We keep getting asked by small waterworks and field stations for a benchtop UV-Vis spectrophotometer they can afford. They test nitrate, iron and so on, dozens of samples a day, often beside a window and with wet gloves. I'd like to build 3,000 a year at a factory cost around 1,000 euros. It should cover 200 to 1,000 nm with a band no wider than 3 nm, set in steps of 0.2 nm or less, and be right within 1 nm.

It has to take the standard cuvette: 12.5 mm square, 45 mm tall, beam 8.5 mm above its base, with at least 8 mm left to hold. People will spill. Nothing may reach the optics, and whatever gets wet must come out for rinsing without tools, at under 30 N, yet stay put when a cuvette is pulled. No UV may come out while the sample space is open. Opening it should take under 10 N, and it should stay open by itself. The outside gets wiped with 70% ethanol. Bench space is 450 mm wide by 400 deep, 230 high when closed, and one person carries it, so 5 kg at most. Results must be readable standing up. It runs from our 12 V, 30 W adapter (5.5 x 2.1 mm plug), saves to a USB-A stick at the front, and has USB-B and Ethernet at the back.

We assemble and align here and have a small machine shop. Around us are the usual suppliers: sheet metal, castings, extrusions, turned parts, springs, plastic and rubber moulding, thermoforming, printing, circuit boards, coating and catalogue optics.

The designer's answer:

**What the light has to do**

The brief sets three optical numbers: 200 to 1,000 nm, a 3 nm band and 0.2 nm steps. Silicon diodes and UV-coated mirrors work from 190 to 1,100 nm, so I design for that whole span. The adapter chooses the lamp. A deuterium lamp takes about 30 W by itself, which is all the adapter has, and it needs a tungsten lamp beside it. A xenon flash module covers the whole range on 5 W. With 3 W and 1 W for two motors and 4 W for the display computer, the loads come to 13 W, and I budget 18 W at the inlet.

Flashes vary, so every one is measured twice. A dotted silica plate sends about 70% to the sample and lets the rest through to a reference diode. Two silicon diodes on identical small boards do this for far less than a second full beam path, and the cost aim decides that.

The alternative to a scanning monochromator is a fixed grating and a diode array. Spread 800 nm over a 28 mm array and a 3 nm band needs a slit of about 0.1 mm. That passes less than half the light of the 0.25 mm slit I can use when scanning, and a UV-grade array costs more than two diodes. I scan.

The monochromator has two concave mirrors of 90 mm focal length and a plane grating of 1,200 lines a millimetre. The entrance slit sets the band: 0.25 mm x 833 nm / 90 mm = 2.3 nm at most. A 3.7 mm stop, 22 mm from each slit, holds the beam to f/6. It is then about 15 mm wide at the 20 mm mirrors, and a cast rib stands between them against stray paths.

A grating also passes half the wanted wavelength. Three long-pass glasses on a disc remove it. The 320 nm glass is clean up to 640 nm and the 530 nm glass up to 1,060 nm, so the last stretch needs the 780 nm one. The disc also has an open place and a blind one, for dark readings and homing.

**Turning the grating finely enough**

The wavelength is 1,523 nm times the sine of the grating's angle, so 190 to 1,100 nm takes 39 degrees. A 200-step motor straight on the shaft would jump up to 48 nm a step and need a backlash-free reduction of about 240:1. Instead a lead screw of 1 mm pitch pushes a pin on a 50 mm arm. The pin's travel is itself a sine, so wavelength is linear in steps: 1,523 / 50 / 200 = 0.15 nm a full step. That needs no encoder and no precision gear, which again serves the cost. A tension spring keeps the pin on one face of the acetal nut. An optical switch gives the zero, and the bent steel frame stops the nut at both ends.

**One stiff bench inside a soft housing**

At the short-wave end the exit slit sees 8 nm a millimetre, so a shift of 0.1 mm is 0.8 nm, nearly the whole allowance of 1 nm. A plastic floor that twists when the instrument is lifted can't carry the optics. The mirrors, slits, lenses, grating and detectors all sit on one die casting in A380, with a 3 mm floor and walls from 2.5 mm up. At 3,000 a year a casting tool pays, and bearing seats, slit bores and lens seats are then machined in one jig. The casting stands on three rubber mounts, in cups that leave 1 mm of sway.

Laid out straight, the bench would be about 371 mm long from behind the mirrors to the detector. With two 3 mm walls that leaves only 23 mm of the 400 for detector board, cables and sway. The splitter can fold the beam by 90 degrees at no extra cost, so I let it: the monochromator runs front to back on the left, and the beam crosses the sample bay to the right. The cuvette ends up in the front half, and the right side is free for the screen and the control board below it.

The screen is a bought 7 inch touch display, tilted 13 degrees for someone standing. At 30 degrees, with its front edge at the same height, its rear edge would rise to about 236 mm, over the height limit.

For the housing, 1 mm steel sheet over some 0.55 square metres would weigh 4.3 kg, most of the 5 kg. Moulded PC-ABS, with 3 mm walls and a 2.5 mm lid, is much lighter, and the volume carries the moulds. Base, wall shell and top lap into each other, and eight screws from below close them. Moulding asks for draft and an even wall. Hollow towers in the base avoid thick sections.

**Wet hands, spills and daylight**

The cuvette stands in a sawn aluminium extrusion with a 12.8 mm pocket. A leaf spring presses it against the far wall, and wall and spring touch only the edges of its windows. The pocket ends 14.5 mm below the cuvette's top, and the spring's upper bend 10.8 mm below it, which leaves that much to hold.

Forces have to rise in order: cuvette, holder, tray. The cuvette drags with about 1.2 N on the way out. Three pairs of magnets hold the holder (3 x 4.1 N) and four hold the tray (4 x 5.3 N), so each layer stays when the one above is drawn. The tray's lowest edge is nearly 15 mm above its floor, far more than 4 ml from one cuvette needs. Under and around it is a tub moulded into the shell, with silica panes sealed over the beam openings and a drain through the base.

The lid's skirt goes down outside a raised lip on the bay's rim, and the top has a rib inside the lid's walls, so daylight has no straight way in. Two friction hinges of 0.45 Nm hold it. At the grip, 243 mm away, that is 3.7 N against about 1.2 N of weight, so it stays where it is left. A 3 N magnetic catch keeps it shut, but only at contact does it beat the 2.5 N with which friction less weight resists closing, so the hand must press the lid home. A reed switch, worked by a magnet in the lid, alone turns on the transistor that feeds the lamp, so an open lid cuts the lamp's supply whatever the controller does.

**Putting it together**

The bench is built and aligned alone: bearings, shaft and drive first, then lenses, slits, mirrors, grating and splitter, then filter disc, detectors and lamp. Each slit tube slides and turns before a set screw locks it, and three outside screws aim each mirror. Then the foam-sealed cover goes on. Control board and bench are fixed to the base, the shell follows with trim, windows and sockets, then the top with screen and lid. Tray and holder drop in last, and the instrument is calibrated.

**Check against the brief**

- Space: met, about 385 x 358 mm over the rear switch and 192 mm high with the lid shut, against 450 x 400 x 230. Some 40 mm is left behind it for plugs.
- Mass: estimated at 3.8 kg against 5; to be weighed.
- Range: the drive covers it, to 1,114 nm at its stop. Signal at both ends is to be tested.
- Band: 2.3 nm at its widest from the slit alone; what the mirrors' blur adds is to be measured. Steps: met, 0.15 nm.
- Accuracy of 1 nm: to be tested after calibration.
- Cuvette: it fits, with 10.8 mm to hold on the spring's side. The beam is set at 8.5 mm, but the bench stands on rubber and the holder on the housing, so its height is to be measured.
- Spills: tray, tub, panes and drain are there; the seals are to be tested with water. Tray and holder come out for rinsing, but the tub stays in and can only be wiped. That misses the brief: before release the tray must be made to catch all that can now run into the tub, with panes in its own beam openings, unless the buyer accepts wiping. The model doesn't have this change yet: its tray still lacks those panes and lets spills run into the tub. The tub itself has to stay, as it shuts off the optics. Daylight: to be tested.
- Rinsing without tools: 12.6 N for the holder and 22.6 N for the tray by my sum. A cruder one gives 20 and 34 N, and the last would miss the limit of 30 N. So before release the 1 mm skin between the tray's magnets must be thickened until even the cruder sum stays below that, yet above the holder's; both are then measured on the first article. Staying put: met by calculation, 1.2 N of drag against about 12 N.
- Lid: 7.9 N to open by calculation against 10, and it holds itself. No UV when open: the lamp's supply is cut; that the charge left in the module can't give a last flash, and that the switch drops out before the lid shows a gap, is to be tested.
- Ethanol: to be tested, above all on PC-ABS under screw load.
- Adapter: met, 18 W of its 30. Sockets: met, with the 5.5 x 2.1 mm jack, USB-B and Ethernet at the back and USB-A in front.
- Readable standing: tilted for it; to be tried with users.
- Wet gloves: not shown for the touch display. Its maker must confirm that it answers to them, or we need another display.
- Dozens of samples a day: wear isn't worked out. The hinges' rated cycles must come from their supplier, and leaf spring and nut need a life test.
- Cost: not costed; parts, labour and the tools' share must be summed against 1,000 euros before tools are ordered. Catalogue optics, two diodes, the sine arm and moulded housing serve it.

Two weak spots remain. The lamp's seat must follow the module we finally buy. And slits and mirrors are aligned by hand, which I accept in exchange for simple parts.

design.py (build123d, millimetres) builds the pieces and their assembly, and ends with product, the parts list, where each made piece names the folder of its shop programs. Its other words: bodies: what moves as one, the first standing still; joins: how the copies of a body hold; joints: a tree, each at 0 in the pose drawn; after: joints that move first; holds_by: the pair that keeps a setting, or hand, or load; loose: taken away before the rest moves; stops: copies that meet at the end of a range; couples: gears, screws, belts and cables; followers: pushed along until they touch; springs: their two ends; cables: drawn only; order: each copy with the way it comes from, and how far; show: about six seconds of the product at work; comes_out: pulls right out; bends: pressed aside as the other moves; yearly: how many are made in a year; spec: the ratings, loads, sizes and flows of such a product. Part 1 of 3:

FILE: design.py
"""Benchtop UV-Vis spectrophotometer: xenon flash, Czerny-Turner monochromator with a sine drive, reference and sample diodes."""
from functools import cache
from math import cos, radians, sin, tan

from build123d import *


def polar(r, angle):
    return r * cos(radians(angle)), r * sin(radians(angle))


def slope(angle):
    return tan(radians(angle))


def rect(x0, x1, y0, y1, r=0):
    return [(x0, y0, r), (x1, y0, r), (x1, y1, r), (x0, y1, r)]


# An outline is a list of corners, anticlockwise: (x, y, corner radius, radius of the bowed side that follows).
# Housing. The origin lies under the centre of the round bay.
WALL, LEAN, DRAFT = 3, 3, 1  # walls and laps inside
FOOT_Z, STEP_Z, SEAM_Z, BELT_Z, DECK_Z, PAD_Z = 3, 20, 36, 108, 131, 134
NOSE_R, LAP, LAP_PLAY = 88, 3, 0.2
FLANKS = [polar(NOSE_R, 294), (235.5, -79, 12, 6000), (234, 257, 12, 1830), (-148, 257, 12, 3100), (-135, 18, 12)]
OUTLINE = [(*polar(NOSE_R, 171), 0, NOSE_R), *FLANKS]
DECK = [(-40, 9.65), *FLANKS]
PLINTH = [(-72, 20, 0, 76), (34, -72.5), (82, -73.5, 0, 165), (168, -72.5), (215, -71, 5), (217, -64), (231, -63.5, 5), (227, 250, 6, 1830), (-141, 250, 6, 3100), (-124, 24, 6)]
FEET = [(0, -55), (195, -48), (188, 238), (-100, 240), (-112, 62)]
TOWERS, TOWER_Z = [(-105, 36.5), (90, -60), (216, -53), (212, 236), (90, 238), (-130, 236)], 112
USB_X, USB_Y, USB_Z = 124, -79.5, 21.5  # USB-A
LABEL = (194, 87.5, 46, 12)
REAR = Plane((43, 265.2, 60), (-1, 0, 0), (0, *polar(1, LEAN)))  # flat panel for the supply
JACK_AT, SWITCH_AT, SWITCH_CUT = (16, 0), (-12, 0), (19.8, 13.1)  # the rocker's cut-out for a 3 mm panel
PANEL_AT, PANEL_SIZE, DATA_AT, DATA_CUT = (0, 12), (58, 48), [(14, 23), (-12, 23)], (14.8, 16.4)  # USB-B and Ethernet

# Blue trim
TRIM_T, TRIM_END, GROOVES = 1.5, 11, [47.5 + 12 * k for k in range(5)]
TRIM_EDGE = [(93, SEAM_Z), (72.5, BELT_Z), 125]
RIM_Z, LIP_Z, CUT_Y = 81, 84, 14
RAMP = [(39, RIM_Z, 3), (53, BELT_Z, 9)]

# Sample bay
TUB_R, TUB_Z, TUB_WALL, BAY_X = 80.7, 61.5, 2.5, 66.5
BAY = [(BAY_X, 81), (46, 88.5), (-30, 88.5), (-50, 79), (-54, 47)]
TUB = [(*polar(TUB_R, 172), 4, TUB_R), polar(TUB_R, 293), (BAY_X, -74.5, 4), *BAY, (-70, 15)]
MOUTH = [(-75, 5), (-75, -100), (BAY_X, -100), *BAY]
TUB_POSTS, DRAIN, DRAIN_Z = [(-30, 60), (48, 60)], [(-8, 85.5)], 50
DRIP_T, DRIP_ZONE = 1.2, [(-80, 22), (50, 22), (50, -68), (80, -68), (80, 100), (-80, 100)]  # the top's lip laps into the tub
SHELF_Z, LEDGE_Z, RIB_Z, SHELF_Y = 120, 126, 129, 136
SHELF = [(-66, -100), (BAY_X, -100), (BAY_X, SHELF_Y), (-66, SHELF_Y)]
RECESS = [(-81, -100), (75, -100), (75, 193), (-81, 193)]
SCOOP_X, SCOOP_W, SCOOP_Y, SCOOP_Z = 7.5, 69, 101.5, 111
PAD = [(-82, 22), (-82, 254), (-134, 250, 42, 2500), (-124, 25, 36)]
PORT_W, PANE, PANE_Z = (9, 14), (22, 25, 1), 95.3  # silica panes shut the beam's notches from behind
LAND, LAND_T = [(-51.8, 64.6), (BAY_X, 64.6), (BAY_X, 81.6), (-49.675, 81.6)], TUB_WALL + 0.3
TRAY_WALL, TRAY_PLAY, TRAY_Z, TRAY_TOP = 2, 0.6, 66.5, 108.5
TRAY_CUT = Pos(1.5, 2.5, 0.3)  # the tray's low front stays clear of the lid's skirt
TRAY_CORNER = (-70, -66)  # its right wall ends short of the front, so that it can't wedge when tilted
TAB_W, TAB_Z, TAB_LIP = 65, 125, 5
TRAY_MAGNETS, MAGNET_D, MAGNET_H = [(31, -43), (-42, -15), (-32, 73), (38, 73)], 6, 3
TUB_SKIN, SEAT_SKIN, SEAT_GAP = 1, 1.1, 0.3  # between the magnets: 5.3 N a pair under the tray, 4.1 N under the holder

# Console and screen
CONSOLE = [(76, -72, 45), (227, -70, 45), (227, 158, 12), (76, 158, 6)]
TILT = 13
SCREEN = Plane((151, 54, 168.5), (1, 0, 0), (0, *polar(1, 90 + TILT)))
GLASS, PANEL = (120, 175, 1.5), (104, 161, 12)

# Lid, drawn shut
HINGE_Y, HINGE_Z, LID_OPEN, LID_STOP = 169.5, 141.5, 83, 95
KNUCKLE_R, KNUCKLE_X = 12.5, 39.5
BULKHEAD_X, HINGE_D, HINGE_FLATS, HINGE_SHAFT = 29, 10, 8, 6  # friction hinges in the knuckle
BLADE, BLADE_SCREWS, LUG_H = (9, 9, 3), [(-44, HINGE_Y), (44, HINGE_Y)], 13  # each blade is screwed to a lug of the lid
LUG_Z = HINGE_Z + BLADE[2] / 2
LID_WALL, LID_X, LID_FRONT, LID_BACK, LID_TAIL, LID_PITCH, CHEEK = 2.5, 74.2, -75.5, 144, 178, 10.5, (44, 4)
SKIRT_R, SKIRT_LEAN = 86, 7
ROOF = Plane((0, LID_FRONT, DECK_Z), (1, 0, 0), (0, *polar(1, 90 + LID_PITCH)))
DOME, DOME_H, DOME_LEAN = (140, 189), 12, 17
GRIP_TIP, GRIP_BOW, GRIP_Z, GRIP_WALL, GRIP_SEAT, GRIP_SCREW = (47, -51), 70, 157.5, 2, 3, (0, -30, 145)
PLUG_Z, PLUG_D = 151, 4
CATCH_W, CATCH_R, CATCH_Z, CATCH_SCREW = 24, 82.3, (84.1, 88.5), (0, -73)
STRIKER, STRIKER_Y = (24, 1, 6), -81.5
LID_MAGNET, REED, REED_AT = (67.5, -66, LEDGE_Z + 0.4), (5, 19, 5), (74, -58.5, LEDGE_Z - WALL)  # the lamp has power only while the lid is shut

# Cell holder. Cuvette 12.5 x 12.5 x 45 with the beam 8.5 above its base.
CELL_X, BEAM_Y, BEAM_Z = 3, 73, 97
CUVETTE, CUVETTE_H, CELL_Z = 12.5, 45, BEAM_Z - 8.5
HOLDER, HOLDER_R, POCKET, HOLDER_TOP, WINDOW_D, LEAD_IN = 16, 0.5, 12.8, 119, 8, 0.6
RELIEF, RELIEF_W, NOTCH_W, NOTCH_Z = 0.4, 8, 12.4, 104  # wall and leaf touch only the edges of the cuvette's windows
BLOCK, BLOCK_Z, BLOCK_GROOVE = [(-21, 35, 4), (27, 35, 4), (27, 85, 4), (-21, 85, 4)], 80, 72
SEAT_H, SEAT_PLAY, SEAT_KEY, BLOCK_WALL, BLOCK_MAGNETS = 6, 0.15, 8, 2.2, [(CELL_X - 13, BEAM_Y), (CELL_X + 13, BEAM_Y), (CELL_X, 47)]
LEAF_T, LEAF_W, LEAF_R, LEAF_SCREW_Z, LEAF_FORK = 0.4, 12, 1.6, 84.5, 12
LEAF_LEGS = [(0, 7.8), (-50, 4.2), (-2, 32), (90, 4.4), (166, 13.3), (205, 4)]  # degrees from upright, length

# Optics, all on the level of the beam
FOCAL, HALF_ANGLE, EXIT_X, ENTRY_X, MIRROR_Y, SOURCE_Y = 90, 24, -100, -44, 230.5, 123
GRATING_AT = ((EXIT_X + ENTRY_X) / 2, MIRROR_Y - (ENTRY_X - EXIT_X) / 2 / slope(HALF_ANGLE))
SLIT_Y, SLIT_W, SLIT_H, FOIL_D = MIRROR_Y - polar(FOCAL, HALF_ANGLE / 2)[0], 0.25, 2, 9.5
TUBE_D, TUBE_L, TUBE_BORE, TUBE_DEPTH, FOIL_SEAT, STOP_D = 11.5, 23, 8, 21.2, 1, 3.7  # the stop holds the beam to f/6: no light meets the grating twice
MIRROR_D, MIRROR_T, GRATING, SPLITTER, SOURCE_D, SOURCE_L, LENS_D, LENS_T = 20, 4, (20, 20, 6), (25, 25, 2), 12.7, 24, 12.7, 5
PLATE_D, PLATE_T, PLATE_GAP, PLATE_SPRING, ADJUSTERS = 22, 6, 5, (11, 0.8, 4.9), [polar(7.5, angle) for angle in (90, 210, 330)]
FLOOR_Z, FLOOR_T, MOUNT_Z, CHASSIS_TOP, CHASSIS_RIM, BOX_WALL, ROOM_LEAN = 68, 3, 74, 113, 76, 2.5, 1.25
MOUNT_T, MOUNT_W, MOUNT_FOOT, MOUNT_H, MOUNT_WINDOW, MOUNT_HOLES = 1.5, 26, 16.5, 36, 14, [(-8, 8.5), (8, 8.5)]
RISE = CHASSIS_TOP - BEAM_Z
GABLE = MIRROR_T + PLATE_T + PLATE_GAP + RISE * slope(ROOM_LEAN)


def gable(depth, x0, x1, y, r):
    """Corners of the rear wall, which stands square to each mirror, at a depth behind its face."""
    behind, fall = MIRROR_Y + depth / cos(radians(HALF_ANGLE / 2)), slope(HALF_ANGLE / 2)
    knee = (y - behind) / fall
    return [(x1, behind - (x1 - ENTRY_X) * fall, r), (ENTRY_X - knee, y, 12), (EXIT_X + knee, y, 12), (x0, behind - (EXIT_X - x0) * fall, r)]


BOX = [(-119.5, 53, 4), (-73.5, 53, 4), (-73.5, 104.5, 3), (-22, 104.5, 4), *gable(GABLE + BOX_WALL, -119.5, -22, 251, 4)]
ROOMS = [rect(-117, -78.5, 58, 104, 3), rect(-117, -62.5, 107, 145.5, 3), rect(-60, -24.5, 107, 145.5, 3), [(-117, 148, 3), (-24.5, 148, 3), *gable(GABLE, -117, -24.5, 248.5, 3)]]
BAFFLE = rect(GRATING_AT[0] - 1, GRATING_AT[0] + 1, 203, 246, 0.8)
LOCKS = [(ENTRY_X, 105.75, SOURCE_D), (ENTRY_X, 146.75, TUBE_D - 0.04), (EXIT_X, 146.75, TUBE_D - 0.04)]  # set screws on the source mirror and the slit tubes
RELAY_Y, REFERENCE_X = 106.3, EXIT_X - 0.7  # the splitter's glass shifts the reference beam
BRIDGE = [(-30, 99), (74, 99, 3), (74, 56, 4), (92, 56), (92, 148, 6), (-30, 148)]
TROUGH = [(-35, 102), (77, 102, 5), (77, 59, 2), (89, 59), (89, 145, 3), (-35, 145)]
UPRIGHT = (88, 93, 55, 91)
COVER_SCREWS = [(-120.5, 80), (-120.5, 190), (-72, 246.5), (-21, 215), (-21, 160), (-77, 52)]
COVER_T, COVER_Z, GASKET_T, COVER_BOSS = 1.5, CHASSIS_TOP + 1, 1.5, 6  # the foam is squeezed by a third
ISOLATORS, ISOLATOR_Z, ISOLATOR_D, ISOLATOR_H, SWAY = [(-109, 210), (-108, 96), (82, 125)], 50, 15, 10, 1
BARREL_D, BARREL_L, BARREL_BORE, SPIGOT_D, SPIGOT_L, SPIGOT_BORE = 18, 12.5, 11, 16, 4.5, (13.5, 6)
LAMP, LAMP_X, LAMP_NOSE = (90, 44, 32), -20.3, (16, 10)
LAMP_SCREWS = [(x, SOURCE_Y + y) for x, y in ((-8, -13), (-8, 13), (58, -13), (58, 13))]
GROMMET_Y, GROMMET_Z, GROMMET_W = 114, 109.5, 6
FILTER_R, FILTER_ANGLE, FILTER_D, DISC_D, FILTER_Y, DISC_Y = 15, 155, 8, 41, 126, 133
FILTER_X, FILTER_Z = EXIT_X - polar(FILTER_R, FILTER_ANGLE)[0], BEAM_Z - polar(FILTER_R, FILTER_ANGLE)[1]
FILTER_EARS, FILTER_FEET = 12.5, [(-14, 9), (14, 9)]
DETECTOR, DETECTOR_HOLES, DIODE_PITCH, SHIELD, SHIELD_AT, BOARD_T = (34, 30), [(-12.5, 0), (12.5, 0)], 7.1, (16.5, 16.5, 3.6), (0, 5.2), 1.6

# Sine drive: wavelength = 1523 nm x sin(grating angle), 30.5 nm a turn of the lead screw
ARM, THETA, THETA_RANGE, LEAD = 50, 20, (-1, 47), 1
SHAFT_D, SHAFT_END, BEARING_D, BEARING_H, BEARING_Z, ARM_Z, ARM_T = 8, 37.5, 16, 5, 46, 38.5, 6
SCREW_Y, SCREW_Z, ROD_RISE, ROD_D, SLIDER_T, FORK_Y = 230, 30, 19, 4, 16, 15
FRAME_T, FRAME_W, FRAME_Z, MOTOR_PITCH, SENSOR_DROP, SENSOR_PITCH = 2, 32, (12, 62), 23, 13.5, 19
FRAME_SCREWS = [(-80, 221), (-48, 221), (-64, 240)]
SPRING_AT, SPRING_R, SPRING_Z = (-112, 192), 20, 50


def push_face(theta):
    return GRATING_AT[0] + ARM * sin(radians(theta)) - ROD_D / 2


FRAME_X = (push_face(THETA_RANGE[0]) - SLIDER_T, push_face(THETA_RANGE[1]))

# Control board
BOARD_Z = 16
BOARD = [(102, -66, 2), (112, -66, 1), (112, -74, 1), (136, -74, 1), (136, -66, 1), (206, -66, 2), (206, 60, 2), (102, 60, 2)]
BOARD_SCREWS = [(108, -58), (200, -58), (200, 54), (108, 54)]
PLUGS = {"supply": (190, 48), "lamp": (170, 52), "grating": (148, 52), "filter": (126, 52), "home": (108, 36), "reference": (108, 18), "sample": (108, 0), "lid": (108, -18), "screen": (USB_X, -50)}
DETECTOR_PLUG = (0, -9.5)
CLIPS, CLIP_H = {"supply": (125, 212), "grating": (45, 212), "home": (-35, 160), "filter": (-70, 130), "reference": (-65, 50)}, 5
USB_LEGS = [(USB_X + x, USB_Y + 10.3) for x in (-6.57, 6.57)]

ON_Z = (Align.CENTER, Align.CENTER, Align.MIN)
UNDER_Z = (Align.CENTER, Align.CENTER, Align.MAX)
CUT = Mode.SUBTRACT


def plan(corners):
    """The face inside an outline."""
    with BuildSketch() as sketch:
        with BuildLine():
            for a, b in zip(corners, corners[1:] + corners[:1]):
                RadiusArc(a[:2], b[:2], -a[3]) if len(a) > 3 else Line(a[:2], b[:2])
        make_face()
        for x, y, radius, *_ in (c for c in corners if c[2:] and c[2]):
            fillet(sketch.vertices().sort_by_distance((x, y, 0))[0], radius)
    return sketch.face()


def drafted(corners, at, z0, z1, lean, inset=0, edge=0, roof=None):
    """A prism from z0 to z1 (or to a sloping roof) that has this outline at the height at, and narrows upward by lean."""
    with BuildPart() as part:
        extrude(Pos(0, 0, z0) * plan(corners), z1 - z0, dir=(0, 0, 1))
        if lean:
            draft([f for f in part.faces() if abs(f.normal_at().Z) < 0.1], Plane.XY.offset(at - inset / slope(lean)), lean)
        if roof:
            split(bisect_by=roof.offset(-inset), keep=Keep.BOTTOM)
        if edge > max(inset, 0):
            fillet(max(part.faces(), key=lambda f: f.normal_at().Z).edges(), edge - inset)
    return part.part


def across(corners, plane, start, end, inset=0):
    """An outline on Plane.XZ or Plane.YZ, drawn out between two values of y or x."""
    way = Vector(*(abs(v) for v in plane.z_dir))
    face = Face(plan(corners).outer_wire().offset_2d(-inset)) if inset else plan(corners)
    with BuildPart() as part:
        extrude(Pos(way * start) * (plane * face), end - start, dir=way)
    return part.part


def boss(places, d, z_tip, z_root, lean=DRAFT):
    """Round bosses or core pins, d across at the tip, that widen toward the root."""
    length = abs(z_root - z_tip)
    pin = Solid.make_cone(d / 2, d / 2 + length * slope(lean), length) if lean else Solid.make_cylinder(d / 2, length)
    return [Location((x, y, z_tip), (180 * (z_root < z_tip), 0, 0)) * pin for x, y in places]


def bay_zone():
    return drafted(rect(-100, 97, -100, TRIM_END + 2), SEAM_Z, SEAM_Z - 2, BELT_Z + 5, -DRAFT)


# ---------------------------------------------------------------- housing
CUP_D = ISOLATOR_D + 2 * SWAY
POSTS = [(TOWERS, TOWER_Z, 13.5), (ISOLATORS, ISOLATOR_Z, CUP_D + 4), (TUB_POSTS, TUB_Z - 14, 13.5), (DRAIN, DRAIN_Z, 14)]


def base_body(inset):
    """The base's outside, or with an inset the room in it."""
    with BuildPart() as part:
        add(drafted(OUTLINE, SEAM_Z, STEP_Z + inset, SEAM_Z, -LEAN, inset))
        add(drafted(PLINTH, STEP_Z, FOOT_Z + inset, STEP_Z + inset, -4, inset))
    return part.part


def usb_window():
    return across(rect(USB_X - 7.6, USB_X + 7.6, USB_Z - 3.8, USB_Z + 3.8, 1), Plane.XZ, -90, -74.5)


@cache
def make_base():
    floor = FOOT_Z + WALL
    with BuildPart() as part:
        add(base_body(0))
        add(base_body(WALL), mode=CUT)
        with BuildPart():  # lip inside the shell
            add(drafted(OUTLINE, SEAM_Z, SEAM_Z, SEAM_Z + LAP - LAP_PLAY, LEAN, WALL / 2 + LAP_PLAY))
            add(drafted(OUTLINE, SEAM_Z, SEAM_Z, SEAM_Z + LAP, -LEAN, WALL), mode=CUT)
            add(bay_zone(), mode=CUT)
        for x0, x1, y0, y1 in [(-125, 225, y - 0.8, y + 0.8) for y in (110, 185)] + [(x - 0.8, x + 0.8, -68, 255) for x in (10, 72.5)]:  # floor ribs
            add(drafted(rect(x0, x1, y0, y1), floor + 7, floor - 1, floor + 7, DRAFT))
        add(boss(ISOLATORS, CUP_D + 4 - 2 * ISOLATOR_H * slope(DRAFT), ISOLATOR_Z + ISOLATOR_H, ISOLATOR_Z))  # cups that stop the bench's sway
        add(boss(ISOLATORS, CUP_D, ISOLATOR_Z, ISOLATOR_Z + ISOLATOR_H, 0.5), mode=CUT)
        for places, top, d in POSTS:  # hollow towers, screwed from below; the last is the tub's drain
            add(boss(places, d, top, floor - 1))
            add(boss(places, d - 5, top - WALL, 0), mode=CUT)
            add(boss(places, d - 5 if places is DRAIN else 4.5, top, top - WALL, 0), mode=CUT)
        add(boss(BOARD_SCREWS, 6.2, BOARD_Z, floor - 1))
        add(boss(BOARD_SCREWS, 2.3, floor, BOARD_Z, 0), mode=CUT)
        add(across([(USB_X - 10, STEP_Z - 0.5), (USB_X + 20, STEP_Z - 0.5), (USB_X + 16, 27, 4), (USB_X - 10, 27, 2)], Plane.XZ, -90, USB_Y + 0.9), mode=CUT)
        add(usb_window(), mode=CUT)
    return part.part


def cutaway(grow=0):
    """The low front of the bay, which the lid's skirt fills."""
    with BuildPart() as part:
        add(across([(-110, RIM_Z), *RAMP, (70, BELT_Z), (70, 125), (-110, 125)], Plane.XZ, -110, 30, -grow))
        add(drafted(rect(-120, 120, -120, CUT_Y), BELT_Z, 70, 130, -3, -grow), mode=Mode.INTERSECT)
    return part.part


def tub(grow=0):
    return drafted(TUB, TUB_Z, TUB_Z - grow, BELT_Z + 8, -DRAFT, -grow)


def beam_ports(reach=6):
    """U-shaped notches for the beam in both side walls of the bay."""
    notch = lambda half: [(BEAM_Y - half, BEAM_Z - 10, half - 1), (BEAM_Y + half, BEAM_Z - 10, half - 1), (BEAM_Y + half + 1.5, BELT_Z + 2), (BEAM_Y - half - 1.5, BELT_Z + 2)]
    return [across(notch(w / 2), Plane.YZ, x - reach, x + reach) for x, w in zip((BAY[3][0], BAY_X), PORT_W)]


def trim_zone(play=0):
    foot, head, radius = TRIM_EDGE
    return across([(-100, SEAM_Z), (*foot, 0, -radius), head, (-100, BELT_Z)], Plane.XZ, -100, TRIM_END + play, -play)


def shell_room(inset):
    with BuildPart() as part:
        add(drafted(OUTLINE, SEAM_Z, SEAM_Z, BELT_Z, LEAN, inset))
        with BuildPart(mode=CUT):  # the wall steps in behind the trim
            add(bay_zone())
            add(drafted(OUTLINE, SEAM_Z, SEAM_Z, BELT_Z, LEAN, inset + TRIM_T), mode=CUT)
        add([tub(min(inset, TUB_WALL)), cutaway(inset)], mode=CUT)
    return part.part


def striker_slot():
    half = STRIKER[0] / 2 + 0.1
    return [drafted(rect(-half, half, y, -76), 0, z, 90, 0) for y, z in ((-90, RIM_Z), (STRIKER_Y - STRIKER[1] / 2, LIP_Z - STRIKER[2]))]


def drip_zone(play=0):
    return drafted(DRIP_ZONE, BELT_Z, BELT_Z - LAP - 1, BELT_Z + 1, -DRAFT, -play)


def rear_windows():
    with BuildPart() as part:
        with BuildSketch(Plane(REAR.origin, REAR.x_dir, (0, 1, 0))):
            with Locations(JACK_AT):
                Circle(4.2)
            with Locations(SWITCH_AT):
                Rectangle(*SWITCH_CUT)
            with Locations(DATA_AT):
                Rectangle(*DATA_CUT)
        extrude(amount=5, both=True)
    return part.part


@cache
def make_shell():
    belt = (BELT_Z - SEAM_Z) * slope(LEAN)
    x, z, w, h = LABEL
    with BuildPart() as part:
        add(drafted(OUTLINE, SEAM_Z, SEAM_Z, BELT_Z, LEAN))
        with BuildPart(mode=CUT):  # seat of the trim
            add(trim_zone(0.2))
            add(drafted(OUTLINE, SEAM_Z, SEAM_Z, BELT_Z, LEAN, TRIM_T), mode=CUT)
        with BuildPart(mode=CUT):  # field for the type label
            add(across(rect(x - w / 2, x + w / 2, z - h / 2, z + h / 2, 1.5), Plane.XZ, -90, -70))
            add(drafted(OUTLINE, SEAM_Z, SEAM_Z, BELT_Z, LEAN, 0.4), mode=CUT)
        add(cutaway(), mode=CUT)
        add(drafted([(*polar(82.8, 174), 0, 82.8), polar(82.8, 294), (0, 0)], RIM_Z, RIM_Z - 1, LIP_Z, SKIRT_LEAN))  # light-trap lip
        add([tub(), shell_room(WALL)], mode=CUT)
        with BuildPart(mode=CUT):  # rebate for the base's lip
            add(drafted(OUTLINE, SEAM_Z, SEAM_Z, SEAM_Z + LAP, LEAN, WALL / 2))
            add(drafted(rect(-100, 96.5, -100, TRIM_END + 1.5), 0, 0, BELT_Z, 0), mode=CUT)
        with BuildPart():  # lip inside the top
            add(drafted(OUTLINE, SEAM_Z, BELT_Z, BELT_Z + LAP - LAP_PLAY, LEAN, WALL / 2 + LAP_PLAY))
            add(drafted(OUTLINE, BELT_Z, BELT_Z, BELT_Z + LAP, -DRAFT, WALL + belt), mode=CUT)
            add(drafted(rect(-90, 80, -100, 30), 0, 0, DECK_Z, 0), mode=CUT)
        with BuildPart():  # flat lands for the panes
            add(drafted(LAND, TUB_Z, PANE_Z - PANE[1] / 2, BELT_Z, -DRAFT, -LAND_T))
            add(tub(1), mode=CUT)
        with BuildPart(mode=CUT):  # rebate for the top's drip lip
            add(drafted(MOUTH, TUB_Z, BELT_Z - LAP, BELT_Z + 1, -DRAFT, -DRIP_T - LAP_PLAY))
            add(drip_zone(0.5), mode=Mode.INTERSECT)
        add(beam_ports(), mode=CUT)
        add(striker_slot(), mode=CUT)
        add(boss(DRAIN, 7.6, DRAIN_Z - 5, TUB_Z - 1))
        add(boss(DRAIN, 4.4, DRAIN_Z - 5, TUB_Z), mode=CUT)
        add(boss(TUB_POSTS, 7.5, TUB_Z - 14, TUB_Z - 1))
        add(boss(TUB_POSTS, 2.7, TUB_Z - 2, TUB_Z - 14, 0.5), mode=CUT)
        add(boss(TRAY_MAGNETS, MAGNET_D + 4, TUB_Z - TUB_SKIN - MAGNET_H, TUB_Z - 2))
        add(boss(TRAY_MAGNETS, MAGNET_D + 0.1, TUB_Z - TUB_SKIN, TUB_Z - 5, 0), mode=CUT)
        with BuildSketch(REAR.offset(-1)):
            with Locations((0, SEAM_Z + LAP + 2 - REAR.origin.Z)):
                Rectangle(66, BELT_Z - SEAM_Z - LAP - 2.1, align=(Align.CENTER, Align.MIN))
        extrude(amount=1 - WALL)
        with BuildSketch(REAR), Locations(PANEL_AT):
            RectangleRounded(*PANEL_SIZE, 3)
        extrude(amount=3, dir=(0, 1, 0), mode=CUT)
        add(rear_windows(), mode=CUT)
    return part.part


@cache
def make_trim():
    (x0, _, _), (x1, _, _) = RAMP
    with BuildPart() as part:
        add(drafted(OUTLINE, SEAM_Z, SEAM_Z, BELT_Z, LEAN))
        add(trim_zone(), mode=Mode.INTERSECT)
        add(drafted(OUTLINE, SEAM_Z, SEAM_Z, BELT_Z, LEAN, TRIM_T), mode=CUT)
        add(across([(-110, RIM_Z - 3.5), (x0 + 1, RIM_Z - 3.5, 2), (x1 + 1.5, BELT_Z - 0.6, 9), (100, BELT_Z - 0.6), (100, 125), (-110, 125)], Plane.XZ, -110, 30), mode=CUT)
        for z in GROOVES:
            with BuildPart(mode=CUT):
                add(drafted(rect(-100, 100, -100, 30), 0, z - 0.4, z + 0.4, 0))
                add(drafted(OUTLINE, SEAM_Z, z - 1, z + 1, LEAN, 0.4), mode=CUT)
    return part.part


def console(inset):
    with BuildPart() as part:
        add(drafted(CONSOLE, DECK_Z, DECK_Z - 8, 210, 1.5, inset, 2.5, SCREEN))
        with BuildSketch(SCREEN.offset(-GLASS[2] - inset)):
            Rectangle(GLASS[0] + 0.4 + 2 * inset, GLASS[1] + 0.8 + 2 * inset)
        extrude(amount=10, dir=(0, 0, 1), mode=CUT)
    return part.part


def knuckle(inset):
    r = KNUCKLE_R - inset
    flare = (HINGE_Z + r - SHELF_Z) * slope(3)
    with BuildPart() as part:
        with BuildSketch(Plane.YZ):
            with Locations((HINGE_Y, HINGE_Z)):
                Circle(r)
            with Locations((HINGE_Y, SHELF_Z)):
                Circle(r + flare)
            make_hull()
        extrude(amount=KNUCKLE_X + 2, both=True)
        add(drafted(rect(-KNUCKLE_X, KNUCKLE_X, 140, 200), LEDGE_Z, SHELF_Z + 1, 170, DRAFT, inset), mode=Mode.INTERSECT)
    return part.part


def top_body(inset):
    """The top's outside, or with an inset the room under it."""
    x0, x1 = SCOOP_X - SCOOP_W / 2, SCOOP_X + SCOOP_W / 2
    with BuildPart() as part:
        add(drafted(DECK, SEAM_Z, BELT_Z, DECK_Z - inset, LEAN, inset, 2.5))
        add(drafted(PAD, DECK_Z, DECK_Z - 4, PAD_Z - inset, 10, inset, 1.5))
        add(console(inset))
        add(drafted(RECESS, LEDGE_Z, LEDGE_Z - inset, 150, -1.5, -inset), mode=CUT)
        add(knuckle(inset))
        add(drafted(SHELF, TUB_Z, SHELF_Z - inset, 140, -DRAFT, -inset), mode=CUT)
        add(drafted(MOUTH, TUB_Z, BELT_Z - 1, 140, -DRAFT, -inset), mode=CUT)
        add(drafted(rect(BAY_X - 5, RECESS[1][0], -100, LID_FRONT + LID_WALL + 0.4), BELT_Z, BELT_Z - 1, 140, -LEAN, -inset), mode=CUT)  # the lid's front laps over this corner
        with BuildPart(mode=CUT):  # finger scoop behind the tray
            add(across([(80, SCOOP_Z), (BAY[1][1] + 3, SCOOP_Z), (SCOOP_Y + 1.1, SHELF_Z + 1), (80, SHELF_Z + 1)], Plane.YZ, -60, 60, -inset))
            add(drafted(rect(x0, x1, 70, 120), SHELF_Z, 100, 130, -5, -inset), mode=Mode.INTERSECT)
    return part.part


def hinge_socket(start, end, play=0.16):
    with BuildPart() as part:
        with BuildSketch(Plane.YZ.offset(start)):
            Circle((HINGE_D + play) / 2)
            Rectangle(HINGE_FLATS + play, HINGE_D + 1, mode=Mode.INTERSECT)
        extrude(amount=end - start)
    return part.part


def screen_window():
    with BuildPart() as part:
        with BuildSketch(SCREEN.offset(-3)):
            Rectangle(PANEL[0] + 2, PANEL[1] + 2)
        extrude(amount=4, dir=(0, 0, 1), both=True)
    return part.part


@cache
def make_top():
    with BuildPart() as part:
        add(top_body(0))
        add(top_body(WALL), mode=CUT)
        with BuildPart(mode=CUT):  # rebate for the shell's lip
            add(drafted(DECK, SEAM_Z, BELT_Z, BELT_Z + LAP, LEAN, WALL / 2))
            add(drafted(rect(-89, 79, -100, 110), 0, 0, DECK_Z, 0), mode=CUT)
        with BuildPart():  # drip lip: what runs down the bay's wall stays in the tub
            rim = (BELT_Z - TUB_Z) * slope(DRAFT)
            add(drafted(MOUTH, BELT_Z, BELT_Z - LAP + LAP_PLAY, BELT_Z, -DRAFT, -rim - DRIP_T))
            add(drafted(MOUTH, BELT_Z, BELT_Z - LAP, BELT_Z, DRAFT, -rim), mode=CUT)
            add(drip_zone(), mode=Mode.INTERSECT)
        with BuildPart():  # light-trap rib inside the lid's walls
            add(drafted(rect(-69.3, 70, 24, SHELF_Y + 3.4), LEDGE_Z, LEDGE_Z - 1, RIB_Z, DRAFT))
            add(drafted(SHELF, TUB_Z, SHELF_Z, 140, -DRAFT), mode=CUT)
        add(drafted(rect(-79, -74, 15.5, 20, 1), BELT_Z, BELT_Z, LEDGE_Z - 0.5, DRAFT))  # post behind the lid's skirt
        with BuildPart():  # screw bosses and the hinges' bulkheads
            add(boss(TOWERS, 7, TOWER_Z, 150, 0.5))
            for x in (-BULKHEAD_X - 2.2, BULKHEAD_X):
                add(drafted(rect(x, x + 2.2, 150, 190), HINGE_Z, HINGE_Z - 9, 160, -0.5))
            add(top_body(WALL / 2), mode=Mode.INTERSECT)
        add(boss(TOWERS, 2.65, DECK_Z - 2.5, TOWER_Z, 0.5), mode=CUT)
        add(Pos(0, HINGE_Y, HINGE_Z) * hinge_socket(-50, 50), mode=CUT)
        add(screen_window(), mode=CUT)
    return part.part


# ---------------------------------------------------------------- lid
def grip_plan(front):
    x, y = GRIP_TIP
    return [(-x, y, 4, front), (x, y, 4, 54)]


def lid_body(inset):
    """The lid's outside down to the bay's rim, or with an inset the room in it."""
    w, length = DOME
    with BuildPart() as part:
        add(drafted([(*polar(SKIRT_R, 135), 20, SKIRT_R), (*polar(SKIRT_R, 305), 20), (40, 60, 20)], RIM_Z, RIM_Z - 2, 165, SKIRT_LEAN, inset, 3, ROOF))
        add(drafted([(-LID_X, 10), (15, LID_FRONT), (LID_X, LID_FRONT), (LID_X, LID_TAIL), (-LID_X, LID_TAIL)], LEDGE_Z, RIM_Z - 2, 200, DRAFT, inset, 3, ROOF))
        dome = [(-w / 2, w / 2 - 1, 0, w / 2), (w / 2, w / 2 - 1), (w / 2, length - w / 2 - 1, 0, w / 2), (-w / 2, length - w / 2 - 1)]
        add(ROOF * drafted(dome, 0, -3, DOME_H - inset, DOME_LEAN, inset, 6))
        with BuildPart(mode=CUT):  # seat of the grip
            add(drafted(grip_plan(GRIP_BOW), GRIP_Z, 120, 170, -0.5, -inset - 0.3))
            split(bisect_by=ROOF.offset(DOME_H - GRIP_SEAT - inset))
        gap = CHEEK[0] + inset * CHEEK[1] / LID_WALL
        add(drafted(rect(-gap, gap, LID_BACK - inset, 200), HINGE_Z, RIM_Z, 200, -0.5), mode=CUT)
    return part.part


def lid_seat():
    """What the lid shuts on: the bay's rim, the ramp and the ledge."""
    (x0, _, r0), (x1, _, r1) = RAMP
    with BuildPart() as part:
        add(across([(-130, 60), (130, 60), (130, LEDGE_Z), (BAY_X + 1, LEDGE_Z), (BAY_X, BELT_Z + 1), (x1 - 1, BELT_Z + 1, r1), (x0 - 1, RIM_Z + 0.3, r0), (-130, RIM_Z + 0.3)], Plane.XZ, -130, 30))
        add(across([(CUT_Y - 4, 60), (230, 60), (230, LEDGE_Z + 26), (HINGE_Y - 1, LEDGE_Z), (CUT_Y - 0.5, LEDGE_Z)], Plane.YZ, -130, 130))
        add(across([(-130, BELT_Z + 1), (LID_FRONT + LID_WALL, BELT_Z + 1), (LID_FRONT + LID_WALL + 1, LEDGE_Z + 1), (-130, LEDGE_Z + 1)], Plane.YZ, BAY_X - 5, 130), mode=CUT)
    return part.part


def lugs(z0, z1, lean, reach):
    """Prisms on the outline of the hinges' blades, from beside the knuckle out to reach."""
    half = BLADE[1] / 2 + 0.2
    return [drafted(rect(*sorted((way * (KNUCKLE_X + 0.2), way * reach)), HINGE_Y - half, HINGE_Y + half), LUG_Z, z0, z1, lean) for way in (-1, 1)]


def blade_notches():
    return lugs(LEDGE_Z - 2, LUG_Z, 3, sum(CHEEK) + 1)


def plug_hole():
    return Solid.make_cylinder(PLUG_D / 2, 70, Plane((0, LID_BACK - 4, PLUG_Z), z_dir=(0, 1, 0)))


@cache
def make_lid():
    with BuildPart() as part:
        add(lid_body(0))
        add(lid_body(LID_WALL), mode=CUT)
        with BuildPart():  # rear wall, and bosses for the catch, the grip and the magnet
            add(drafted(rect(-80, 80, LID_BACK - LID_WALL, LID_BACK - 0.3), HINGE_Z, LEDGE_Z, 190, -0.5))
            add(boss([CATCH_SCREW], 4.6, CATCH_Z[1], 160, 0.5))
            add(drafted(rect(-0.7, 0.7, -90, CATCH_SCREW[1]), CATCH_Z[1], CATCH_Z[1], 160, -0.5))
            add(boss([GRIP_SCREW[:2]], 9, GRIP_SCREW[2], 170))
            add(boss([LID_MAGNET[:2]], MAGNET_D + 3, LID_MAGNET[2], 140))
            add(lid_body(LID_WALL / 2), mode=Mode.INTERSECT)
        add([lid_seat(), *blade_notches(), plug_hole()], mode=CUT)
        add(lugs(LUG_Z, LUG_Z + LUG_H, DRAFT, CHEEK[0] + 2))
        add(boss(BLADE_SCREWS, 2.65, LUG_Z + LUG_H - 2, LUG_Z, 0.5), mode=CUT)
        add(boss([LID_MAGNET[:2]], MAGNET_D + 0.1, LID_MAGNET[2] + MAGNET_H, LID_MAGNET[2], 0), mode=CUT)
        add(boss([CATCH_SCREW], 1.7, CATCH_Z[1] + 7, CATCH_Z[0], 0), mode=CUT)
        add(boss([GRIP_SCREW[:2]], 3.4, 140, 170, 0), mode=CUT)
    return part.part


@cache
def make_grip():
    with BuildPart() as part:
        add(drafted(grip_plan(GRIP_BOW), GRIP_Z, 128, GRIP_Z - 1, -0.5))
        add(drafted(grip_plan(57), GRIP_Z, GRIP_Z - GRIP_WALL, GRIP_Z, 5, -0.5))  # visor for the fingertips
        add(drafted(grip_plan(GRIP_BOW), GRIP_Z, 120, GRIP_Z - GRIP_WALL, DRAFT, GRIP_WALL + 0.3), mode=CUT)
        add(boss([GRIP_SCREW[:2]], 6, 143, GRIP_Z - 1))
        add(lid_body(0), mode=CUT)
        add(boss([GRIP_SCREW[:2]], 2.2, GRIP_Z - 1.2, 143, DRAFT), mode=CUT)
    return part.part


def make_striker():
    with BuildPart() as part:
        Box(STRIKER[0], STRIKER[2], STRIKER[1], align=ON_Z)
    return part.part


# ---------------------------------------------------------------- tray and cell holder
def tray_body(inset):
    (x0, y0, _), _, (x1, y1, _), _ = BLOCK
    x0, y0, x1, y1 = (v + way * (BLOCK_WALL + SEAT_PLAY) for v, way in ((x0, 1), (y0, 1), (x1, -1), (y1, -1)))
    seat = [(x0, y0 + SEAT_KEY, 3), (x0 + SEAT_KEY, y0, 3), (x1, y0, 3), (x1, y1, 3), (x0, y1, 3)]  # one corner is cut: the holder fits one way only
    with BuildPart() as part:
        add(drafted(TUB, TUB_Z, TRAY_Z - TRAY_WALL + inset, TRAY_TOP, -DRAFT, TRAY_PLAY + inset))
        add(drafted(seat, TRAY_Z, TUB_Z, TRAY_Z + SEAT_H - TRAY_WALL + inset, 5, TRAY_WALL - inset), mode=CUT)
    return part.part


def tray_front():
    (y0, y1), low = TRAY_CORNER, RIM_Z + TRAY_CUT.position.Z
    return TRAY_CUT * cutaway() + across([(-110, low), (y0, low), (y1, TRAY_TOP + 1), (-110, TRAY_TOP + 1)], Plane.YZ, 30, 80)


def tab(front, lip=TAB_LIP):
    """The tray's rear wall goes on upward before the scoop, and ends in a lip for the fingertips. front: from the wall's inner face; without a lip, all behind it."""
    at = lambda t, z: (BAY[1][1] + (z - TUB_Z) * slope(DRAFT) - TRAY_PLAY - TRAY_WALL + t, z)
    under = TAB_Z - TRAY_WALL
    back = [at(TRAY_WALL, TRAY_TOP), at(TRAY_WALL, under), at(TRAY_WALL + lip, under), at(TRAY_WALL + lip - 0.3, TAB_Z)] if lip else [(150, TRAY_TOP), (150, TAB_Z)]
    with BuildPart() as part:
        add(across([*back, at(front, TAB_Z), at(front, TRAY_TOP)], Plane.YZ, -60, 60))
        add(across([(SCOOP_X + way * (TAB_W / 2 - dx), z, r) for way, dx, z, r in ((-1, 0, TRAY_TOP, 0), (1, 0, TRAY_TOP, 0), (1, 1, TAB_Z, 2), (-1, 1, TAB_Z, 2))], Plane.XZ, 80, 150), mode=Mode.INTERSECT)
    return part.part


@cache
def make_tray():
    under = TRAY_Z - TRAY_WALL
    with BuildPart() as part:
        add(tray_body(0))
        add(tray_body(TRAY_WALL), mode=CUT)
        with BuildPart():  # foot ring
            add(drafted(TUB, TUB_Z, TUB_Z, under, -DRAFT, TRAY_PLAY))
            add(drafted(TUB, TUB_Z, TUB_Z, under, DRAFT, TRAY_PLAY + 1.5), mode=CUT)
        add(tab(0))
        add(tray_front(), mode=CUT)
        add(beam_ports(), mode=CUT)
        with BuildPart():  # a knob over one magnet, a flat disc over another
            with Locations((*TRAY_MAGNETS[0], TRAY_Z - 8)):
                Sphere(12.5)
            split(bisect_by=Plane.XY.offset(TRAY_Z - 1))
        add(boss(TRAY_MAGNETS[:1], 4, TRAY_Z + 2.2, under, 5), mode=CUT)
        with BuildPart(mode=CUT):
            add(boss(TRAY_MAGNETS[:1], 13, TRAY_Z + 0.6, under, 30))
            add(boss(TRAY_MAGNETS[:1], MAGNET_D + 2.7, under, TRAY_Z + 1, 5), mode=CUT)
        add(boss(TRAY_MAGNETS[1:2], 17, TRAY_Z + 0.4, TRAY_Z - 0.5, 45))
        for places, z in ((TRAY_MAGNETS, under), (BLOCK_MAGNETS, TRAY_Z + SEAT_H - SEAT_SKIN)):
            add(boss(places, MAGNET_D + 2.6, z - MAGNET_H, z))
            add(boss(places, MAGNET_D + 0.1, z, z - MAGNET_H, 0), mode=CUT)
    return part.part


@cache
def make_block():
    seat, (x, y, _) = TRAY_Z + SEAT_H + SEAT_GAP, BLOCK[0]
    with BuildPart() as part:
        add(drafted(BLOCK, TRAY_Z, TRAY_Z, BLOCK_Z, 3, 0, 1.5))
        add(drafted(rect(-30, 30, BLOCK_GROOVE - 0.6, BLOCK_GROOVE + 0.6), 0, BLOCK_Z - 0.6, BLOCK_Z + 1, 0), mode=CUT)
        half = POCKET / 2 - 0.1
        add(drafted(rect(CELL_X - POCKET / 2, CELL_X + half - 0.1, BEAM_Y - half, BEAM_Y + half, 1), BLOCK_Z - 1, BLOCK_Z - 1, CELL_Z, 0.5))  # the cuvette stands on this peg
        add(drafted(rect(CELL_X + half - 1, CELL_X + HOLDER / 2, BEAM_Y - 2, BEAM_Y + 2, 0.5), CELL_Z, BLOCK_Z, CELL_Z, -DRAFT), mode=CUT)  # drips leave by this flute and the groove
        with BuildPart(mode=CUT):
            add(drafted(BLOCK, TRAY_Z, TRAY_Z, BLOCK_Z - BLOCK_WALL, 3, BLOCK_WALL))
            near, far = 2 * BLOCK_WALL + SEAT_KEY - 2.6, 2 * BLOCK_WALL + SEAT_KEY - 0.8  # a rib across the seat's cut corner
            add(drafted([(x + near, y), (x + far, y), (x, y + far), (x, y + near)], TRAY_Z, TRAY_Z, BLOCK_Z, -DRAFT), mode=CUT)
        add(drafted(rect(CELL_X - 2, CELL_X + 4, BEAM_Y - 3.5, BEAM_Y + 3.5, 1), BLOCK_Z, BLOCK_Z - 3, CELL_Z - 2, 1), mode=CUT)
        add(boss(BLOCK_MAGNETS, MAGNET_D + 3, seat, BLOCK_Z - 2))
        add(boss(BLOCK_MAGNETS, MAGNET_D + 0.1, seat + MAGNET_H, seat, 0), mode=CUT)
        add(boss(BLOCK_MAGNETS, MAGNET_D - 2, BLOCK_Z - BLOCK_WALL, seat), mode=CUT)
        with Locations(Plane.YZ.offset(CELL_X - 8)), Locations((BEAM_Y, LEAF_SCREW_Z)):
            Cylinder(0.85, 7, align=ON_Z, mode=CUT)
    return part.part


POCKET_SECTION = [(x * POCKET / 2 + dx, y * w / 2) for x, dx, y, w in ((-1, 0, -1, POCKET), (1, 0, -1, POCKET), (1, 0, -1, RELIEF_W), (1, RELIEF, -1, RELIEF_W),
                                                                     (1, RELIEF, 1, RELIEF_W), (1, 0, 1, RELIEF_W), (1, 0, 1, POCKET), (-1, 0, 1, POCKET))]


def make_holder():
    height, half = HOLDER_TOP - BLOCK_Z, POCKET / 2
    with BuildPart() as part:
        with BuildSketch():
            RectangleRounded(HOLDER, HOLDER, HOLDER_R)
            Polygon(*POCKET_SECTION, align=None, mode=CUT)
        extrude(amount=height)
        add(drafted(rect(-half, half, -half, half), height - LEAD_IN, height - LEAD_IN, height, -45), mode=CUT)
        with Locations((-HOLDER / 2, 0, NOTCH_Z - BLOCK_Z)):  # lets the leaf's nose into the pocket
            Box(HOLDER / 2, NOTCH_W, height, align=ON_Z, mode=CUT)
        with Locations(Plane.YZ), Locations((0, BEAM_Z - BLOCK_Z)):
            Hole(WINDOW_D / 2)
        with Locations(Plane.YZ), Locations((0, LEAF_SCREW_Z - BLOCK_Z)):
            Cylinder(1.25, HOLDER, align=UNDER_Z, mode=CUT)
    return part.part


def make_leaf():
    """A hairpin, drawn free, on z = 0 with its foot against x = 0. Its forked nose is bent aside 1.3 mm, and presses the cuvette to the far wall with 1.8 N."""
    line = [Vector(-LEAF_T / 2, 0)]
    for angle, length in LEAF_LEGS:
        line.append(line[-1] + Vector(*polar(length, 90 - angle)))
    root = line[-2].Y + polar(LEAF_FORK - LEAF_LEGS[-1][1], 180 - LEAF_LEGS[-2][0])[0]
    with BuildPart() as part:
        with BuildSketch(Plane.XZ):
            with BuildLine():
                FilletPolyline(line, radius=LEAF_R + LEAF_T / 2)
            trace(line_width=LEAF_T)
        extrude(amount=LEAF_W / 2, both=True)
        add(across(rect(-RELIEF_W / 2, RELIEF_W / 2, NOTCH_Z - BLOCK_Z, root, 1), Plane.YZ, -2, 5), mode=CUT)
        for d, z in ((WINDOW_D, BEAM_Z), (2.5, LEAF_SCREW_Z)):
            with Locations(Plane.YZ), Locations((0, z - BLOCK_Z)):
                Hole(d / 2)
    return part.part


# ---------------------------------------------------------------- optical bench
UNDER = FLOOR_Z - FLOOR_T
# Face centre, direction of its normal, thickness
STATIONS = {"splitter": (EXIT_X, BEAM_Y, 45, SPLITTER[2]), "grating": (*GRATING_AT, 90 - THETA, GRATING[2])}
MOUNTS = {name: Pos(x, y, MOUNT_Z) * Rot(0, 0, angle - 90) * Pos(0, -t) for name, (x, y, angle, t) in STATIONS.items()}
# Collimator and camera mirror, with z into the room and y up
MIRRORS = [Plane((x, MIRROR_Y, BEAM_Z), polar(1, turn), polar(1, 270 + turn)).location for x, turn in ((ENTRY_X, -HALF_ANGLE / 2), (EXIT_X, HALF_ANGLE / 2))]
ADJUSTER_SEATS = [place * Pos(x, y, -GABLE - BOX_WALL - (RISE - y + 1.5) * slope(DRAFT)) * Rot(180, 0, 0) for place in MIRRORS for x, y in ADJUSTERS]
FILTER_SEAT = Pos(FILTER_X, FILTER_Y, FLOOR_Z) * Rot(0, 0, 180)
DETECTORS = [Plane((REFERENCE_X, BOX[0][1] - RISE * slope(DRAFT), BEAM_Z), (1, 0, 0), (0, *polar(1, 180 - DRAFT))),
             Plane((UPRIGHT[1] + RISE * slope(DRAFT), BEAM_Y, BEAM_Z), (0, 1, 0), (cos(radians(DRAFT)), 0, sin(radians(DRAFT))))]


def spots(place, points):
    return [tuple((place * Pos(*p)).position)[:2] for p in points]


def way(place, direction=(0, 0, 1)):
    return tuple((place * Pos(*direction)).position - place.position)


MOUNT_SCREWS = spots(MOUNTS["splitter"], MOUNT_HOLES)
FILTER_SCREWS = spots(FILTER_SEAT, FILTER_FEET)
DOWN, UP = (0, 0, -1), (0, 0, 1)
# Mouth, direction, size, depth, kind
CHASSIS_HOLES = [
    ((*GRATING_AT, FLOOR_Z), DOWN, BEARING_D - 0.01, FLOOR_Z - BEARING_Z, "ream"),
    ((*SPRING_AT, SPRING_Z + 6), UP, 3, FLOOR_Z - SPRING_Z - 6, "ream"),
    *[((*p, MOUNT_Z), DOWN, 3, MOUNT_Z - UNDER, "tap") for p in MOUNT_SCREWS],
    *[((*p, FRAME_Z[1]), UP, 3, FLOOR_Z - FRAME_Z[1], "tap") for p in FILTER_SCREWS + FRAME_SCREWS],
    *[((*p, ISOLATOR_Z + ISOLATOR_H), UP, 4, FLOOR_Z - ISOLATOR_Z - ISOLATOR_H, "tap") for p in ISOLATORS],
    *[((*p, UNDER), UP, 3.4, BEAM_Z - LAMP[2] / 2 - UNDER, "drill") for p in LAMP_SCREWS],
    *[((*p, COVER_Z), DOWN, 3, 8, "blind tap") for p in COVER_SCREWS],
    *[((x, y, CHASSIS_TOP), DOWN, 3, RISE - d / 2 + 0.5, "tap") for x, y, d in LOCKS],
    *[(tuple(seat.position), way(seat, DOWN), 3.4, 4, "drill") for seat in ADJUSTER_SEATS],
    ((REFERENCE_X, BOX[0][1] - 1, BEAM_Z), (0, 1, 0), 15, 8, "drill"),
    ((EXIT_X, BOX[0][1] - 1, BEAM_Z), (0, 1, 0), LENS_D + 0.1, RELAY_Y - BOX[0][1] + 1, "seat"),
    ((EXIT_X, BOX[0][1] - 1, BEAM_Z), (0, 1, 0), TUBE_D, 99, "ream"),
    ((ENTRY_X, BOX[2][1] - 3, BEAM_Z), (0, 1, 0), SOURCE_D + 0.03, 9, "ream"),
    ((ENTRY_X, BOX[2][1] - 3, BEAM_Z), (0, 1, 0), TUBE_D, 50, "ream"),
    ((BOX[1][0] + 1, BEAM_Y, BEAM_Z), (-1, 0, 0), SPIGOT_D, 8, "ream"),
    ((UPRIGHT[1] + 1, BEAM_Y, BEAM_Z), (-1, 0, 0), SPIGOT_D, 8, "ream"),
    ((BOX[3][0] + 1, SOURCE_Y, BEAM_Z), (-1, 0, 0), LAMP_NOSE[0] + 0.5, 5, "drill"),
    *[(tuple(plane.from_local_coords(p)), tuple(-plane.z_dir), 3, 6.5, "tap") for plane in DETECTORS for p in DETECTOR_HOLES]]


def lead_notch(x0, x1, grow=0):
    """Open at the top: the filter motor's lead is laid in with its plug on."""
    half, low = GROMMET_W / 2 + grow, GROMMET_Z - GROMMET_W / 2 - grow
    return across([(GROMMET_Y - half, low, 2), (GROMMET_Y + half, low, 2), (GROMMET_Y + half + 0.4, CHASSIS_TOP), (GROMMET_Y - half - 0.4, CHASSIS_TOP)], Plane.YZ, x0, x1)


def drill_point(d, plane):
    return Solid.make_cone(d / 2, 0, d / 2 / slope(59), plane)


def room(corners, top, lean):
    with BuildPart() as part:
        add(drafted(corners, top, FLOOR_Z, top, -lean))
        fillet(part.faces().sort_by(Axis.Z)[0].edges(), 1.2)
    return part.part


@cache
def chassis_casting():
    with BuildPart() as part:
        add(drafted(BRIDGE, CHASSIS_RIM, UNDER, CHASSIS_RIM, DRAFT))
        add(room(TROUGH, CHASSIS_RIM, 2), mode=CUT)
        add(drafted(BOX, CHASSIS_TOP, UNDER, CHASSIS_TOP, DRAFT))
        add([room(corners, CHASSIS_TOP, ROOM_LEAN) for corners in ROOMS], mode=CUT)
        add(lead_notch(BOX[0][0] - 1, BOX[0][0] + 4), mode=CUT)
        add(drafted(BAFFLE, CHASSIS_TOP, FLOOR_Z - 1, CHASSIS_TOP - 2, ROOM_LEAN))
        add([drafted(rect(x - 3, x + 3, y - 2.75, y + 2.75, 1.5), CHASSIS_TOP, UNDER, CHASSIS_TOP, DRAFT) for x, y, _ in LOCKS])
        add(drafted(rect(*UPRIGHT, 1), CHASSIS_TOP, UNDER, CHASSIS_TOP, DRAFT))
        add(boss(COVER_SCREWS, COVER_BOSS, COVER_Z, UNDER, 0.75))
        add(boss(MOUNT_SCREWS, 6.5, MOUNT_Z, FLOOR_Z, 2))
        add(boss(LAMP_SCREWS, 6.5, BEAM_Z - LAMP[2] / 2, FLOOR_Z, 2))
        add(boss(FILTER_SCREWS + FRAME_SCREWS, 7, FRAME_Z[1], UNDER, 3))
        add(boss(ISOLATORS, 9, ISOLATOR_Z + ISOLATOR_H, UNDER, 3))
        add(boss([SPRING_AT], 6.5, SPRING_Z + 6, UNDER, 2))
        add(boss([GRATING_AT], BEARING_D + 6, BEARING_Z, UNDER, 1.5))
        add(boss([GRATING_AT], BEARING_D - 1.6, BEARING_Z, FLOOR_Z, 1.5), mode=CUT)
    return part.part

@cache
def make_chassis():
    with BuildPart() as part:
        add(chassis_casting())
        add([Solid.make_cylinder(d / 2, depth, Plane(at, z_dir=way)) for at, way, d, depth, _ in CHASSIS_HOLES], mode=CUT)
        add(drill_point(LENS_D + 0.1, Plane((EXIT_X, RELAY_Y, BEAM_Z), z_dir=(0, 1, 0))), mode=CUT)  # seat of the relay lens
        add(boss(COVER_SCREWS, 2.5, COVER_Z - 10, COVER_Z, 0), mode=CUT)
    return part.part


def make_cover():
    with BuildPart() as part:
        with BuildSketch():
            add(plan(BOX))
            with Locations(COVER_SCREWS):
                Circle(4.5)
                Circle(1.7, mode=CUT)
        extrude(amount=COVER_T)
    return part.part


def make_gasket():
    with BuildPart() as part:
        with BuildSketch():
            add(plan(BOX))
            with BuildSketch(mode=CUT):
                add([Face(plan(corners).outer_wire().offset_2d(-0.6)) for corners in ROOMS])
                with Locations(COVER_SCREWS):
                    Circle(COVER_BOSS, mode=CUT)
            with Locations(COVER_SCREWS):
                Circle(COVER_BOSS / 2, mode=CUT)
        extrude(amount=GASKET_T)
    return part.part


def angle_bracket(width, foot, height, t):
    """Upright behind y = 0, foot toward +y."""
    return across([(-t, 0, 2 * t), (foot, 0), (foot, t), (0, t, t), (0, height), (-t, height)], Plane.YZ, -width / 2, width / 2)


def make_mount():
    with BuildPart() as part:
        add(angle_bracket(MOUNT_W, MOUNT_FOOT, MOUNT_H, MOUNT_T))
        with Locations(Plane.XZ), Locations((0, BEAM_Z - MOUNT_Z)):
            Hole(MOUNT_WINDOW / 2)
        with Locations(MOUNT_HOLES):
            Hole(3.4 / 2)
    return part.part


FILTER_BRACKET, BRACKET_T = (18, 14, 40), 2
FILTER_FOOT = rect(-18.5, 18.5, 4.5, FILTER_BRACKET[1])


def make_filter_bracket():
    with BuildPart() as part:
        add(angle_bracket(*FILTER_BRACKET, BRACKET_T))
        extrude(plan(FILTER_FOOT), BRACKET_T, dir=UP)
        with Locations(FILTER_FEET):
            Hole(3.4 / 2)
        with Locations(Plane.XZ), Locations((0, FILTER_Z - FLOOR_Z)):
            Hole(6.2 / 2)
            with GridLocations(0, 2 * FILTER_EARS, 1, 2):
                Hole(2 / 2)  # M2
    return part.part


def make_slit_tube():
    """Carries a slit on z = 0 and an aperture stop at its far end. It is slid to focus, turned to set the slit upright, and locked."""
    with BuildPart() as part:
        with Locations((0, 0, -FOIL_SEAT)):
            Cylinder(TUBE_D / 2 - 0.02, TUBE_L, align=ON_Z)
            chamfer(part.faces().sort_by(Axis.Z)[-1].edges(), 0.5)
            Cylinder(FOIL_D / 2 + 0.03, FOIL_SEAT, align=ON_Z, mode=CUT)
            Cylinder(TUBE_BORE / 2, TUBE_DEPTH, align=ON_Z, mode=CUT)
        add(drill_point(TUBE_BORE, Plane.XY.offset(TUBE_DEPTH - FOIL_SEAT)), mode=CUT)
        Hole(STOP_D / 2)
    return part.part


def make_mirror_plate():
    """A spring holds it off the rear wall against three screws, which aim the mirror from outside."""
    with BuildPart() as part:
        Cylinder(PLATE_D / 2, PLATE_T, align=ON_Z)
        with Locations(ADJUSTERS):
            Hole(3 / 2)  # M3
    return part.part


def make_plate_spring():
    outer, wire, length = PLATE_SPRING
    return turned((outer, 0, length), bore=outer - 2 * wire)


def motor_flat(play=0):
    """The filter motor's 2 mm shaft has a flat at 1.5."""
    with BuildSketch() as sketch:
        Circle(1 + play)
        with Locations((1.5 + play, 0)):
            Rectangle(2, 2, mode=CUT)
    return sketch.sketch


def make_disc():
    """Five places: three filters, one open window, and a blind one for the dark reading and for homing."""
    with BuildPart() as part:
        Cylinder(DISC_D / 2, 2.5, align=ON_Z)
        Cylinder(2.5, 3, align=UNDER_Z)
        with PolarLocations(FILTER_R, 4, angular_range=288):
            Hole(FILTER_D / 2 - 0.8)
            with Locations((0, 0, 1)):
                Cylinder(FILTER_D / 2 + 0.05, 2, align=ON_Z, mode=CUT)
        extrude(motor_flat(0.03), 4, both=True, mode=CUT)
    return part.part
